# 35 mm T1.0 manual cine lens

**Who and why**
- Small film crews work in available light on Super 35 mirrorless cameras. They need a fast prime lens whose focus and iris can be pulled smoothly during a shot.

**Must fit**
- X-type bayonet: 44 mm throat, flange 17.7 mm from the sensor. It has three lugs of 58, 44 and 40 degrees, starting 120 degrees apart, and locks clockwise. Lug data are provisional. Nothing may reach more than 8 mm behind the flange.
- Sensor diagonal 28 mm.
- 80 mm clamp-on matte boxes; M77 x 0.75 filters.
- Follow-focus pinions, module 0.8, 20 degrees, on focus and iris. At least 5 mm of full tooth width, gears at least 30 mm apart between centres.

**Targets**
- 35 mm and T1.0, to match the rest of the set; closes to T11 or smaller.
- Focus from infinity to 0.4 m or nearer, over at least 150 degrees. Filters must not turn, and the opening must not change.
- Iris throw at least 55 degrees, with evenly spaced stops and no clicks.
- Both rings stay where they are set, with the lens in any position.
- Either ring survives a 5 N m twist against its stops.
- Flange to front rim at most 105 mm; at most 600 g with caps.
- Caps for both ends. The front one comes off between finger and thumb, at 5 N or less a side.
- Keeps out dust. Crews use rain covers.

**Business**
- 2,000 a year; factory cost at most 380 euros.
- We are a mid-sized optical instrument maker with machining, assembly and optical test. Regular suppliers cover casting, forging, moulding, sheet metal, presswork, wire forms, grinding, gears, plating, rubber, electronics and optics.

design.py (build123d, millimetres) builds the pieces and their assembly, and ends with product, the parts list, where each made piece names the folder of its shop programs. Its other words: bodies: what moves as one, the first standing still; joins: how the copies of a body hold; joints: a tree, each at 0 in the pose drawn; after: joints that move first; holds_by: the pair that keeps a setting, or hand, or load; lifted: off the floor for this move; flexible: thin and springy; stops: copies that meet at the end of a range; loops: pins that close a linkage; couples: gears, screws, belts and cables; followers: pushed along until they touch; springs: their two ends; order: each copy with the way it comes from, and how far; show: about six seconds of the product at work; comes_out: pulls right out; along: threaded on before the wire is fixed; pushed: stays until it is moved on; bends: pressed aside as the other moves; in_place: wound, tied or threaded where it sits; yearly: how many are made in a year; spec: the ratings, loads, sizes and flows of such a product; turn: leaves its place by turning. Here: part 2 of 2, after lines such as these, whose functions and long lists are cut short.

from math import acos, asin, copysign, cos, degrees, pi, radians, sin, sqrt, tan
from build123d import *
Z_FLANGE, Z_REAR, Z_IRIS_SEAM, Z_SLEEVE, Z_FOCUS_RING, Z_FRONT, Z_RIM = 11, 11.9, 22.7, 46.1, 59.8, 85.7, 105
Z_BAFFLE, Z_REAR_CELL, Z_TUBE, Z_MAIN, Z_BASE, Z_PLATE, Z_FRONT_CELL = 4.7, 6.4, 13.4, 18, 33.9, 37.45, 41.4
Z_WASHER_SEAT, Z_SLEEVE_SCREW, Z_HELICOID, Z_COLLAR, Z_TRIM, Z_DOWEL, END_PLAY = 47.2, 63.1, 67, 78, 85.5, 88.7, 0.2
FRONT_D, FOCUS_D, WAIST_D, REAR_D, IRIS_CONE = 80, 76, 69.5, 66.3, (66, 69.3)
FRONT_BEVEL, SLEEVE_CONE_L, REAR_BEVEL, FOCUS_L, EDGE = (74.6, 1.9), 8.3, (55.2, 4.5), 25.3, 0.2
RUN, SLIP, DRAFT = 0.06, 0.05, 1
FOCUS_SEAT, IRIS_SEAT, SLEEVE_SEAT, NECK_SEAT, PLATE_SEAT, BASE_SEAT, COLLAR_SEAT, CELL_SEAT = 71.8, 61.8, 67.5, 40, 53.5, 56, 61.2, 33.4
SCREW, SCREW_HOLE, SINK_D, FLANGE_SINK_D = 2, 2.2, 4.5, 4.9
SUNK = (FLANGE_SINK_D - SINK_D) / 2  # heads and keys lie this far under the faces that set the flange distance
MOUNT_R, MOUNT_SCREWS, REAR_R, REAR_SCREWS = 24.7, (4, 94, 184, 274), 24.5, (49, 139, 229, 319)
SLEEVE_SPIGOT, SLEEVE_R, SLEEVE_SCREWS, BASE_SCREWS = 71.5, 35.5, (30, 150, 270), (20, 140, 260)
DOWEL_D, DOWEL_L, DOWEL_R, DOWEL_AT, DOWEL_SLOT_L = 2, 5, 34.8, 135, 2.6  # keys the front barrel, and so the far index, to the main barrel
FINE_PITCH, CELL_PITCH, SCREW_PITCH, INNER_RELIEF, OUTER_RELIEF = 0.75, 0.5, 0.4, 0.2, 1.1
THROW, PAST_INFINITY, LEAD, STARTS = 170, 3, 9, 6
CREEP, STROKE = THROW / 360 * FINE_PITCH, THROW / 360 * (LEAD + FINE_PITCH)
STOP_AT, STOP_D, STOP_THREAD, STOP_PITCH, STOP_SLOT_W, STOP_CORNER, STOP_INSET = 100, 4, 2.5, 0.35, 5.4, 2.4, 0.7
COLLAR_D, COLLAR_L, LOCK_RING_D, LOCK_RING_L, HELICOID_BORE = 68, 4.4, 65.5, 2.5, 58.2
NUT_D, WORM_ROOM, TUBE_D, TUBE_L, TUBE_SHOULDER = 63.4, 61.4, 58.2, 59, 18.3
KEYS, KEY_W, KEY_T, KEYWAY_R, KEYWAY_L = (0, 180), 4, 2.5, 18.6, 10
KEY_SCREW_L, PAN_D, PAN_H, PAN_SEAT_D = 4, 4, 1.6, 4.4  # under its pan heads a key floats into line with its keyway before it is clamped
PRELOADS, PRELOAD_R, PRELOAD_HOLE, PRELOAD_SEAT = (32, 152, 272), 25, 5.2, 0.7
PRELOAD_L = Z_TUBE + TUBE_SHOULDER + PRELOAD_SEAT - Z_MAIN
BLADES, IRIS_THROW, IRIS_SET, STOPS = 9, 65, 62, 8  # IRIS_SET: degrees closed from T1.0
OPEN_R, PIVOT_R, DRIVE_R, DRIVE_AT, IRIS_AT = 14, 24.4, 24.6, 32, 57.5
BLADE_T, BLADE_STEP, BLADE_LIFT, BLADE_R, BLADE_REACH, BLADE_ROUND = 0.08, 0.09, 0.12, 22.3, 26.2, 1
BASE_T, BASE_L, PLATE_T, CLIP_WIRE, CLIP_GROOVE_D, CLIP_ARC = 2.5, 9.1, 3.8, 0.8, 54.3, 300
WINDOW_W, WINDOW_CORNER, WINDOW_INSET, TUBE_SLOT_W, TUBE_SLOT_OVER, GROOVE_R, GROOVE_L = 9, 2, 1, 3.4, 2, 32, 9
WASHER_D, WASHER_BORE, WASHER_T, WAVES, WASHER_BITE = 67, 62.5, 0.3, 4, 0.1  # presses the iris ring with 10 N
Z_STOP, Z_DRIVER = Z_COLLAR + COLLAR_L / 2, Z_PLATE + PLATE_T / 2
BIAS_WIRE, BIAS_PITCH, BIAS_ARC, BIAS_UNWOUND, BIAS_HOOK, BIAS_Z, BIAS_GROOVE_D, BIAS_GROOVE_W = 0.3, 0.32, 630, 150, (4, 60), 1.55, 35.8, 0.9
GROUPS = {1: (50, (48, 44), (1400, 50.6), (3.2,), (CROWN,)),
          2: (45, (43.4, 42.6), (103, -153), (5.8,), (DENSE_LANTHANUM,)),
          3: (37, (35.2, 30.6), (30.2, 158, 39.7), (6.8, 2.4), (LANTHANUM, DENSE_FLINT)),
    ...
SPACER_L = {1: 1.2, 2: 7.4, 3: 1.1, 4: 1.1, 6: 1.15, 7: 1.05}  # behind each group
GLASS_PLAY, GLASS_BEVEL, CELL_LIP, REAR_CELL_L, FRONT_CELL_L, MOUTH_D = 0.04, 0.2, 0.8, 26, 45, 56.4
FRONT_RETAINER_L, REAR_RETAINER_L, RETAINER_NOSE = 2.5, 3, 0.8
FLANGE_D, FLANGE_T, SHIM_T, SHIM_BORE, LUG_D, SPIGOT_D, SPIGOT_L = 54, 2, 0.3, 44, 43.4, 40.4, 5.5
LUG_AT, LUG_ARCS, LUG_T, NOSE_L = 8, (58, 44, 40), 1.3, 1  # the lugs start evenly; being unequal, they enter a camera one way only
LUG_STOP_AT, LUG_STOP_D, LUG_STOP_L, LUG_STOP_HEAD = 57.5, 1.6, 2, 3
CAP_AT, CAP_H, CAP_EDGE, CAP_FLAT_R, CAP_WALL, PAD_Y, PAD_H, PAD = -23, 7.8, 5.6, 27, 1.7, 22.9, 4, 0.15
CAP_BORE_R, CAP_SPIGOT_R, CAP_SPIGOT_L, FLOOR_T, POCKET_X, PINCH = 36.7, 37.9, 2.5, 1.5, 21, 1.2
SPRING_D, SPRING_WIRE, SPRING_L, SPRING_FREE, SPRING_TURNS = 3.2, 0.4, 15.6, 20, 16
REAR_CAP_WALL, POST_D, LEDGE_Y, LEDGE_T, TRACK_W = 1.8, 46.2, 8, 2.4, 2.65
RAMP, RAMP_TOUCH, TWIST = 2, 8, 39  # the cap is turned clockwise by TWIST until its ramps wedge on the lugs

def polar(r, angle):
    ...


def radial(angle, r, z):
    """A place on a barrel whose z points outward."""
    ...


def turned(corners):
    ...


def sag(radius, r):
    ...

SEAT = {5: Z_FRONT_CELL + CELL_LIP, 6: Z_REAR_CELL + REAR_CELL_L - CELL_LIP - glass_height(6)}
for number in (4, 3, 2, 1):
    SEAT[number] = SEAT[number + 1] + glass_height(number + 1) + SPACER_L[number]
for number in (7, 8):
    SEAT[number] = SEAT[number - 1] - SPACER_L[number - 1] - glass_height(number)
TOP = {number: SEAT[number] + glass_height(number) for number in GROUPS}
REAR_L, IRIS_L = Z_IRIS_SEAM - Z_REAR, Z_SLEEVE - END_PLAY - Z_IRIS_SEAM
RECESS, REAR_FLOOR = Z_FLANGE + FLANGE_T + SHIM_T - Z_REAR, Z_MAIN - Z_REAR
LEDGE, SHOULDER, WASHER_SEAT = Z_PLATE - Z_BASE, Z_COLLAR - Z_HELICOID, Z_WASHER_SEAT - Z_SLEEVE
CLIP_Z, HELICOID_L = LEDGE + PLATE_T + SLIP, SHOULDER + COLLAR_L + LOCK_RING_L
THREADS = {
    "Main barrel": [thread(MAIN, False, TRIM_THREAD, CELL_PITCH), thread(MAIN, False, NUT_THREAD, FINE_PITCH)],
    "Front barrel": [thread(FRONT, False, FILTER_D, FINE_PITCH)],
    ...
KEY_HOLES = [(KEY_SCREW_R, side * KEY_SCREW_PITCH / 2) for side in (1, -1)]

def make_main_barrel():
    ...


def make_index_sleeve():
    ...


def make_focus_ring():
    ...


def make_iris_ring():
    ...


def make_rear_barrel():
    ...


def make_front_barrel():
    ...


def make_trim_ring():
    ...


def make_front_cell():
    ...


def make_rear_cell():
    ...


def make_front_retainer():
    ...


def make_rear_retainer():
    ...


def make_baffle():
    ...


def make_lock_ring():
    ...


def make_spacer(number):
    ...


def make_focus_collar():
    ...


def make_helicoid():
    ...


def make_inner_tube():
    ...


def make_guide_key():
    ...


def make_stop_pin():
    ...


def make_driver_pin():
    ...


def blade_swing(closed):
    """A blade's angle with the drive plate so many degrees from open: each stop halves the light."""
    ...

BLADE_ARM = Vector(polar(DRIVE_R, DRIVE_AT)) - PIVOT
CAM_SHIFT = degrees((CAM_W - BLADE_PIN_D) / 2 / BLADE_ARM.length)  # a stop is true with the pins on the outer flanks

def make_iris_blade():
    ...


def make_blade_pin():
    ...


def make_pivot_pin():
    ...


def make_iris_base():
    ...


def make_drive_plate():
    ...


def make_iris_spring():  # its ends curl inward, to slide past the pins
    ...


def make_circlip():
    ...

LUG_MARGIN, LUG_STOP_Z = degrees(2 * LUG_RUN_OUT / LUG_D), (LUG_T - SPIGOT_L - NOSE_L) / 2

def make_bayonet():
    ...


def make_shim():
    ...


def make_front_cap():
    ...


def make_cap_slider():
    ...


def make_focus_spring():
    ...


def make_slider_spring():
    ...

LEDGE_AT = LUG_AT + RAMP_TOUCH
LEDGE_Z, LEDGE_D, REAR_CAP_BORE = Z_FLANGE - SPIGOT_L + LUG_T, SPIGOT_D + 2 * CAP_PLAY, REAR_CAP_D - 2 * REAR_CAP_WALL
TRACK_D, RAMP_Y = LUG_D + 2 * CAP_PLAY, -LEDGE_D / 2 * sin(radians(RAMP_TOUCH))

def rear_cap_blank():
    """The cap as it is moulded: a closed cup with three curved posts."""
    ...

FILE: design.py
def make_rear_cap():  # its rim is drawn against the flange
    with BuildPart() as track:  # a sloping groove for a lug, cut in each post
        with BuildSketch(Plane((0, RAMP_Y, LEDGE_Z), (1, 0, 0), (0, -tan(radians(RAMP)), 1))):
            with Locations((LUG_D / 2, -RAMP_Y)):
                Rectangle(10, 3 * LEDGE_Y)
        extrude(amount=-TRACK_W)
        Cylinder(TRACK_D / 2, 2 * Z_FLANGE, mode=Mode.INTERSECT)
    with BuildPart() as cap:
        add(rear_cap_blank())
        with PolarLocations(0, len(LUG_ARCS), LEDGE_AT):
            add(track.part, mode=Mode.SUBTRACT)
    return cap.part

def make_glass(number):  # stands on its rear seat; hollow faces end in a flat land
    d, seats, (front, *_, rear), thicknesses, _ = GROUPS[number]
    edge, low = (d - GLASS_PLAY) / 2, sag(rear, seats[1] / 2)
    with BuildPart() as glass:
        with BuildSketch(Plane.XZ) as section:
            with BuildLine():
                rims = []
                for radius, seat, vertex, hollow in ((front, seats[0], low + sum(thicknesses), front < 0), (rear, seats[1], low, rear > 0)):
                    reach = seat / 2 if hollow else edge
                    arc = TangentArc((0, vertex), (reach, vertex - sag(radius, reach)), tangent=(1, 0))
                    rims.append((edge, (arc @ 1).Y))
                    if hollow:
                        Line(arc @ 1, rims[-1])
                Line(*rims)
                Line((0, low), (0, low + sum(thicknesses)))
            make_face()
            chamfer(section.vertices().group_by(Axis.X)[-1], GLASS_BEVEL)
        revolve(axis=Axis.Z)
    return glass.part


def make_screw(length):  # ISO 10642 M2
    with BuildPart() as screw:
        add(turned([(0, -length), (SCREW, -length, 0.2), (SCREW, -1.24), (4.48, 0), (0, 0)]))
        with BuildSketch():
            RegularPolygon(0.65, 6, major_radius=False)
        extrude(amount=-0.8, mode=Mode.SUBTRACT)
    return screw.part


def make_key_screw():  # ISO 7045 M2
    with BuildPart() as screw:
        add(turned([(0, -KEY_SCREW_L), (SCREW, -KEY_SCREW_L, 0.2), (SCREW, 0), (PAN_D, 0), (PAN_D, PAN_H), (0, PAN_H)]))
        fillet(screw.edges().sort_by(Axis.Z)[-1], 0.9)
        with BuildSketch(Plane.XY.offset(PAN_H)):
            Rectangle(2, 0.5)
            Rectangle(0.5, 2)
        extrude(amount=-1, mode=Mode.SUBTRACT)
    return screw.part


def make_stop_screw():  # ISO 4762 M1.6
    with BuildPart() as screw:
        add(turned([(0, -LUG_STOP_L), (LUG_STOP_D, -LUG_STOP_L, 0.2), (LUG_STOP_D, 0), (LUG_STOP_HEAD, 0), (LUG_STOP_HEAD, LUG_STOP_D, 0.1), (0, LUG_STOP_D)]))
        with BuildSketch(Plane.XY.offset(LUG_STOP_D)):
            RegularPolygon(0.75, 6, major_radius=False)
        extrude(amount=-0.9, mode=Mode.SUBTRACT)
    return screw.part


def make_dowel():  # ISO 2338
    return turned([(0, 0), (DOWEL_D, 0, EDGE), (DOWEL_D, DOWEL_L, EDGE), (0, DOWEL_L)])


def make_wave_washer():  # the friction spring that keeps the iris ring where it is set
    rise, angles = WASHER_SEAT + END_PLAY + 2 * WASHER_BITE - WASHER_T, range(0, 360, 15)
    rims = [Edge.make_spline([(*polar(d / 2, a), rise * (1 + cos(radians(WAVES * a))) / 2 - WASHER_BITE) for a in angles], periodic=True, parameters=[*angles, 360])
            for d in (WASHER_BORE, WASHER_D)]
    with BuildPart() as washer:
        extrude(Face.make_surface_from_curves(*rims), WASHER_T, dir=(0, 0, 1))
    return washer.part


# The blades lie flat, each above the one before, and are not woven
BLADE_PLACES = [Rot(Z=IRIS_AT + k * 360 / BLADES) * Pos(PIVOT_R, 0, Z_BASE + BASE_T + BLADE_LIFT + k * BLADE_STEP) * Rot(Z=blade_swing(IRIS_SET)) for k in range(BLADES)]
CAP_SIDES = [Pos(Z=Z_RIM) * Rot(Z=CAP_AT + a) for a in (0, 180)]
SPRING_Z, UNDER = FLOOR_T + SPRING_D / 2, Rot(X=180)

if __name__ == "__main__":
    blade, blade_pin, pivot_pin, key = make_iris_blade(), make_blade_pin(), make_pivot_pin(), make_guide_key()
    slider, spring, focus_spring = make_cap_slider(), make_slider_spring(), make_focus_spring()
    screws, key_screw = {length: make_screw(length) for length in (4, 6, 8)}, make_key_screw()
    assembly = Compound(children=[
        Pos(Z=Z_MAIN) * make_main_barrel(),  # Main barrel-1
        Pos(Z=Z_SLEEVE) * make_index_sleeve(),  # Index sleeve-1
        Pos(Z=Z_REAR) * make_rear_barrel(),  # Rear barrel-1
        Pos(Z=Z_FRONT) * make_front_barrel(),  # Front barrel-1
        radial(DOWEL_AT, DOWEL_R, Z_DOWEL) * make_dowel(),  # Dowel-1
        Pos(Z=Z_TRIM) * make_trim_ring(),  # Trim ring-1
        Pos(Z=Z_FLANGE) * make_bayonet(),  # Bayonet-1
        Pos(Z=Z_FLANGE + FLANGE_T) * make_shim(),  # Shim-1
        radial(LUG_STOP_AT, SPIGOT_D / 2, Z_FLANGE + LUG_STOP_Z) * make_stop_screw(),  # Stop screw-1
        Pos(Z=Z_BAFFLE) * make_baffle(),  # Baffle-1
        *[Rot(Z=a) * Pos(Z=Z_MAIN + SUNK) * key for a in KEYS],  # Guide key
        Pos(Z=Z_FOCUS_RING) * make_focus_ring(),  # Focus ring-1
        Pos(Z=Z_HELICOID) * make_helicoid(),  # Helicoid-1
        Pos(Z=Z_COLLAR) * make_focus_collar(),  # Focus collar-1
        Pos(Z=Z_COLLAR + COLLAR_L) * make_lock_ring(),  # Lock ring-1
        radial(STOP_AT, COLLAR_D / 2, Z_STOP) * make_stop_pin(),  # Stop pin-1
        *[Pos(*polar(PRELOAD_R, a), Z_MAIN) * focus_spring for a in PRELOADS],  # Focus spring
        Pos(Z=Z_TUBE) * make_inner_tube(),  # Inner tube-1
        Pos(Z=Z_FRONT_CELL) * make_front_cell(),  # Front cell-1
        Pos(Z=Z_REAR_CELL) * make_rear_cell(),  # Rear cell-1
        Pos(Z=SEAT[1]) * make_glass(1),  # Lens group 1-1
        Pos(Z=SEAT[2]) * make_glass(2),  # Lens group 2-1
        Pos(Z=SEAT[3]) * make_glass(3),  # Lens group 3-1
        Pos(Z=SEAT[4]) * make_glass(4),  # Lens group 4-1
        Pos(Z=SEAT[5]) * make_glass(5),  # Lens group 5-1
        Pos(Z=SEAT[6]) * make_glass(6),  # Lens group 6-1
        Pos(Z=SEAT[7]) * make_glass(7),  # Lens group 7-1
        Pos(Z=SEAT[8]) * make_glass(8),  # Lens group 8-1
        Pos(Z=TOP[2]) * make_spacer(1),  # Front spacer 1-1
        Pos(Z=TOP[3]) * make_spacer(2),  # Front spacer 2-1
        Pos(Z=TOP[4]) * make_spacer(3),  # Front spacer 3-1
        Pos(Z=TOP[5]) * make_spacer(4),  # Front spacer 4-1
        Pos(Z=TOP[7]) * make_spacer(6),  # Rear spacer 1-1
        Pos(Z=TOP[8]) * make_spacer(7),  # Rear spacer 2-1
        Pos(Z=TOP[1]) * make_front_retainer(),  # Front retainer-1
        Pos(Z=SEAT[8] - REAR_RETAINER_L) * make_rear_retainer(),  # Rear retainer-1
        Pos(Z=Z_IRIS_SEAM) * make_iris_ring(),  # Iris ring-1
        Pos(Z=Z_IRIS_SEAM + IRIS_L) * make_wave_washer(),  # Wave washer-1
        Pos(Z=Z_BASE) * Rot(Z=IRIS_AT) * make_iris_base(),  # Iris base-1
        *[place * blade for place in BLADE_PLACES],  # Iris blade
        *[place * UNDER * pivot_pin for place in BLADE_PLACES],  # Pivot pin
        *[place * Pos(BLADE_ARM) * Pos(Z=BLADE_T) * blade_pin for place in BLADE_PLACES],  # Blade pin
        Pos(Z=Z_PLATE) * Rot(Z=IRIS_AT + IRIS_SET) * make_drive_plate(),  # Drive plate-1
        Pos(Z=Z_PLATE + BIAS_Z + BIAS_PITCH / 2) * make_iris_spring(),  # Iris spring-1
        Pos(Z=Z_BASE + CLIP_Z + CLIP_WIRE / 2) * Rot(Z=IRIS_AT + (IRIS_THROW + 360 - CLIP_ARC) / 2) * make_circlip(),  # Circlip-1
        radial(IRIS_AT + IRIS_SET, (PLATE_SEAT - RUN) / 2, Z_DRIVER) * make_driver_pin(),  # Driver pin-1
        *[Pos(*polar(PIVOT_R, IRIS_AT + a), Z_TUBE + TUBE_SHOULDER) * UNDER * screws[4] for a in BASE_SCREWS],  # Base screw
        *[Rot(Z=a) * Pos(x, y, Z_MAIN + SUNK + PAN_H) * UNDER * key_screw for a in KEYS for x, y in KEY_HOLES],  # Key screw
        *[radial(a, SLEEVE_R, Z_SLEEVE_SCREW) * screws[4] for a in SLEEVE_SCREWS],  # Sleeve screw
        *[Pos(*polar(REAR_R, a), Z_REAR + RECESS + SUNK) * UNDER * screws[8] for a in REAR_SCREWS],  # Barrel screw
        *[Pos(*polar(MOUNT_R, a), Z_FLANGE + SUNK) * UNDER * screws[6] for a in MOUNT_SCREWS],  # Mount screw
        CAP_SIDES[0] * make_front_cap(),  # Front cap-1
        *[side * slider for side in CAP_SIDES],  # Cap slider
        *[side * radial(0, POCKET_X, SPRING_Z) * spring for side in CAP_SIDES],  # Slider spring
        Pos() * make_rear_cap(),  # Rear cap-1
    ])

UP, DOWN, AXIS = [0, 0, 1], [0, 0, -1], {"at": [0, 0, 0], "axis": [0, 0, 1]}
MAGNESIUM, ALUMINIUM, ANODISED = "magnesium AZ31B", "aluminium 6061-T6", "black anodised"
SPACERS = {number: f"Front spacer {number}" if number < 5 else f"Rear spacer {number - 5}" for number in SPACER_L}
MADE = {
    **dict.fromkeys(("Main barrel", "Index sleeve", "Rear barrel", "Front barrel", "Trim ring", "Baffle", "Focus ring", "Iris ring",
                     "Inner tube", "Front cell", "Rear cell", *SPACERS.values(), "Front retainer", "Rear retainer",
                     "Iris base", "Drive plate", "Focus collar", "Lock ring"), (MAGNESIUM, ANODISED)),
    **dict.fromkeys(("Front cap", "Cap slider", "Rear cap"), ("ABS", "black plastic")),
    **dict.fromkeys(("Stop pin", "Driver pin"), ("alloy steel 42CrMo4", "blackened steel")),
    **dict.fromkeys(("Blade pin", "Pivot pin"), ("brass C260", "brass")),
    **dict.fromkeys(("Iris blade", "Circlip", "Iris spring"), ("spring steel", "blackened steel")),
    **dict.fromkeys(("Shim", "Slider spring", "Focus spring"), ("stainless steel 304", "stainless steel")),
    "Bayonet": ("brass C360", "chrome"), "Helicoid": (ALUMINIUM, ANODISED), "Guide key": ("brass C360", "brass")}
EXTRA = {"Blade pin": {"set": True}, "Pivot pin": {"set": True}, "Circlip": {"flexible": True}, "Iris spring": {"flexible": True},
         **{name: {"threads": t} for name, t in THREADS.items()}}
GLASS_GRAMS = {1: 29, 2: 30, 3: 40, 4: 12, 5: 12, 6: 27, 7: 16, 8: 24}
BLADE_NUMBERS = range(1, BLADES + 1)


def copies(name, count):
    return [f"{name}-{k + 1}" for k in range(count)]


def outward(angle):
    return [*polar(1, angle), 0]


def put(names, way, travel, **more):
    return {"put": [names] if isinstance(names, str) else names, "from": way, "travel": travel, **more}


FRONT_STACK = ["Lens group 5-1", *[name for k in (4, 3, 2, 1) for name in (f"{SPACERS[k]}-1", f"Lens group {k}-1")], "Front retainer-1"]
REAR_STACK = ["Lens group 6-1", "Rear spacer 1-1", "Lens group 7-1", "Rear spacer 2-1", "Lens group 8-1", "Rear retainer-1"]
PINCHED, IRIS_RANGE = {"pinch 1": PINCH, "pinch 2": PINCH}, [-IRIS_SET, IRIS_THROW - IRIS_SET]

product = {
    "name": "35 mm T1.0 cine lens", "yearly": 2000,
    "pieces": {
        **{name: {"folder": name.lower().replace(" ", "_"), "material": material, "finish": finish, **EXTRA.get(name, {})}
           for name, (material, finish) in MADE.items()},
        **{f"Lens group {number}": {"bought": f"coated {'cemented doublet' if len(n) > 1 else 'lens'}, radii {r}, thickness {t}, index and Abbe number {n}".replace(",)", ")"),
                                    "material": "glass", "finish": "clear", "grams": GLASS_GRAMS[number]} for number, (_, _, r, t, n) in GROUPS.items()},
        **{f"{name} screw": {"bought": f"ISO10642 M2x{length}"} for name, length in (("Base", 4), ("Sleeve", 4), ("Mount", 6), ("Barrel", 8))},
        "Key screw": {"bought": f"ISO7045 M2x{KEY_SCREW_L}"},
        "Stop screw": {"bought": f"ISO4762 M{LUG_STOP_D}x{LUG_STOP_L}"}, "Dowel": {"bought": f"ISO2338 {DOWEL_D}x{DOWEL_L}"},
        "Wave washer": {"bought": f"wave spring washer {WASHER_BORE} x {WASHER_D} x {WASHER_T}, {WAVES} waves, 3.3 high when free, 10 N at 1.3",
                        "material": "spring steel", "finish": "blackened steel", "flexible": True}},
    "bodies": {
        "frame": ["Main barrel-1"], "focus ring": ["Focus ring-1", "Helicoid-1", "Focus collar-1", "Lock ring-1", "Stop pin-1"],
        "block": ["Inner tube-1", "Front cell-1", "Rear cell-1", "Iris base-1", "Circlip-1", *FRONT_STACK, *REAR_STACK, *copies("Base screw", 3)],
        "iris ring": ["Iris ring-1"], "drive plate": ["Drive plate-1", "Driver pin-1", "Iris spring-1"],
        **{f"blade {k}": [f"Iris blade-{k}", f"Pivot pin-{k}", f"Blade pin-{k}"] for k in BLADE_NUMBERS},
        "cap": ["Front cap-1", *copies("Slider spring", 2)], "slider 1": ["Cap slider-1"], "slider 2": ["Cap slider-2"],
        "rear cap": ["Rear cap-1"]},
    # Every screw, pin and fixed ring thread also takes a drop of thread lock, which has no join of its own here
    "joins": [["Circlip-1", "Iris base-1", "snap"], ["Dowel-1", "Front barrel-1", "press"], *[[f"Cap slider-{k}", "Front cap-1", "snap"] for k in (1, 2)],
              *[[f"{pin} pin-{k}", f"Iris blade-{k}", "stake"] for k in BLADE_NUMBERS for pin in ("Pivot", "Blade")]],
    "joints": [
        {"name": "focus", "type": "screw", "on": "frame", "moves": "focus ring", **AXIS, "pitch": FINE_PITCH, "range": [-PAST_INFINITY, THROW],
         "holds_by": ["Helicoid-1", "Inner tube-1"]},
        {"name": "advance", "type": "slide", "on": "frame", "moves": "block", **AXIS, "range": [-PAST_INFINITY / THROW * STROKE, STROKE]},
        # Both rings run anodised on anodised in damping grease, which is not listed
        {"name": "iris ring", "type": "hinge", "on": "frame", "moves": "iris ring", **AXIS, "range": IRIS_RANGE,
         "holds_by": ["Wave washer-1", "Iris ring-1"]},
        {"name": "iris", "type": "hinge", "on": "block", "moves": "drive plate", **AXIS, "range": IRIS_RANGE},
        *[{"name": f"swing {k}", "type": "hinge", "on": "block", "moves": f"blade {k}", "at": list(place.position), "axis": UP,
           "range": [-blade_swing(IRIS_SET), blade_swing(IRIS_THROW) - blade_swing(IRIS_SET) + 2 * CAM_SHIFT]} for k, place in zip(BLADE_NUMBERS, BLADE_PLACES)],
        {"name": "uncap", "type": "slide", "on": "frame", "moves": "cap", "at": [0, 0, Z_RIM], "axis": UP, "range": [0, 45], "comes_out": True,
         "after": PINCHED, "holds_by": ["Cap slider-1", "Front barrel-1"]},
        *[{"name": f"pinch {k + 1}", "type": "slide", "on": "cap", "moves": f"slider {k + 1}", "at": list((side * Pos(30, 0, SPRING_Z)).position),
           "axis": outward(CAP_AT + 180 * (k + 1)), "range": [0, PINCH]} for k, side in enumerate(CAP_SIDES)],
        # The rear cap's ramps wedge on the lugs and hold by friction; it lifts off only when it is turned right back
        {"name": "rear cap", "type": "turn-slide", "on": "frame", "moves": "rear cap", "at": [0, 0, Z_FLANGE], "axis": DOWN,
         "range": {"turn": [0, TWIST], "slide": [0, 12]}, "after": {"rear cap.turn": TWIST}, "comes_out": True, "lifted": True, "holds_by": ["Rear cap-1", "Bayonet-1"]}],
    "stops": [*[{"joint": "focus", "at": at, "between": ["Stop pin-1", "Main barrel-1"]} for at in (-PAST_INFINITY, THROW)],
              *[{"joint": "iris", "at": at, "between": ["Driver pin-1", "Main barrel-1"]} for at in IRIS_RANGE],
              *[{"joint": f"pinch {k}", "at": at, "between": [f"Cap slider-{k}", other]} for k in (1, 2) for at, other in ((0, "Front barrel-1"), (PINCH, "Front cap-1"))]],
    "couples": [{"follows": "advance", "drive": "focus", "ratio": STROKE / THROW, "between": ["Inner tube-1", "Helicoid-1"], "left": True, "starts": STARTS}],
    "loops": [{"between": ["iris ring", "drive plate"], "type": "slot", "at": [*polar(GROOVE_R - 0.5, IRIS_AT + IRIS_SET), Z_DRIVER],
               "axis": outward(IRIS_AT + IRIS_SET), "along": UP}],
    "followers": [{"joint": f"swing {k}", "between": [f"Blade pin-{k}", "Drive plate-1"], "pushed": True} for k in BLADE_NUMBERS],
    "bends": [["Iris spring-1", pin] for pin in copies("Blade pin", BLADES)],
    "springs": [*[{"copy": f"Slider spring-{k + 1}", "from": ["cap", list((side * Pos(POCKET_X, 0, SPRING_Z)).position)],
                   "to": [f"slider {k + 1}", list((side * Pos(POCKET_X + SPRING_L, 0, SPRING_Z)).position)]} for k, side in enumerate(CAP_SIDES)],
                *[{"copy": f"Focus spring-{k + 1}", "from": ["frame", [*polar(PRELOAD_R, a), Z_MAIN]],
                   "to": ["block", [*polar(PRELOAD_R, a), Z_MAIN + PRELOAD_L]]} for k, a in enumerate(PRELOADS)]],

    "order": [
        {"group": "front cell", "steps": [{"put": ["Front cell-1"]}, *[put(name, UP, 45) for name in FRONT_STACK]]},
        {"group": "rear cell", "steps": [{"put": ["Rear cell-1"]}, *[put(name, DOWN, 30) for name in REAR_STACK]]},
        *[{"group": f"blade {k}", "steps": [{"put": [f"Iris blade-{k}"]}, put(f"Pivot pin-{k}", DOWN, 5), put(f"Blade pin-{k}", UP, 5)]} for k in BLADE_NUMBERS],
        {"group": "plate", "steps": [{"put": ["Drive plate-1"]}, {"put": ["Iris spring-1"], "in_place": "wound"}]},  # it is wound into its groove, end first
        {"group": "iris", "steps": [{"put": ["Iris base-1"]}, *[put(f"@blade {k}", UP, 12) for k in BLADE_NUMBERS], put("@plate", UP, 10),
                                    {"put": ["Circlip-1"], "in_place": "opened"}]},  # it is squeezed, and springs open in its groove
        {"group": "block", "steps": [{"put": ["Inner tube-1"]}, put("@iris", UP, 45), put(copies("Base screw", 3), DOWN, 25), put("@front cell", UP, 45),
                                     put("@rear cell", DOWN, 25), put("Helicoid-1", UP, 25, lead=-LEAD, at=[0, 0, 0])]},
        {"group": "bayonet", "steps": [{"put": ["Bayonet-1"]}, put("Stop screw-1", outward(LUG_STOP_AT), 10)]},
        {"group": "front barrel", "steps": [{"put": ["Front barrel-1"]}, put("Dowel-1", outward(DOWEL_AT), 10)]},
        {"group": "front cap", "steps": [{"put": ["Front cap-1"]}, put(copies("Slider spring", 2), UP, 10),
                                         *[put(f"Cap slider-{k + 1}", outward(CAP_AT + 180 * k), 30) for k in (0, 1)]]},
        {"put": ["Main barrel-1"]}, put("@block", UP, 90), put("Focus collar-1", UP, 15), put("Lock ring-1", UP, 10),
        # The keys are clamped in the middle of their float, with both in their keyways and the block sliding freely
        put(copies("Guide key", 2), DOWN, 15), put(copies("Key screw", 4), DOWN, 15), put("Index sleeve-1", DOWN, 65),
        *[put(f"Sleeve screw-{k + 1}", outward(a), 10) for k, a in enumerate(SLEEVE_SCREWS)],
        put("Wave washer-1", DOWN, 45), put("Driver pin-1", outward(IRIS_AT + IRIS_SET), 12), put("Iris ring-1", DOWN, 45),
        put(copies("Focus spring", 3), DOWN, 30), put("Rear barrel-1", DOWN, 20), put(copies("Barrel screw", 4), DOWN, 20),
        put("Shim-1", DOWN, 10), put("@bayonet", DOWN, 10), put(copies("Mount screw", 4), DOWN, 15), put("Baffle-1", DOWN, 10),
        put("Focus ring-1", UP, 35), put("Stop pin-1", outward(STOP_AT), 12),
        # Infinity is set here, on a collimator: the ring is held on its mark, the helicoid turned by its notches, the lock ring tightened
        put("@front barrel", UP, 10), put("Trim ring-1", UP, 25), put("@front cap", UP, 10),
        put("Rear cap-1", DOWN, 12, turn={**AXIS, "angle": -TWIST})],
    "show": [{"move": PINCHED, "seconds": 0.4}, {"move": {"uncap": 45}, "seconds": 0.8}, {"move": {"iris": -IRIS_SET}, "seconds": 1.4},
             {"move": {"focus": THROW}, "seconds": 1.4}, {"move": {"focus": 0}, "seconds": 1}, {"move": {"iris": 0}, "seconds": 1.2}],
    "spec": {"size": [FRONT_D, FRONT_D, Z_RIM + CAP_H], "grams": 600,
             "mates": [["Front barrel-1", "M77x0.75"]],
             "loads": [{"joint": joint, "newton_metres": 5} for joint in ("focus", "iris ring")],  # a hand's full twist against a stop
             "work": [{"drive": "focus", "by": "hand", "out": "advance", "travel": 4.6, "newtons": 4}]},
}
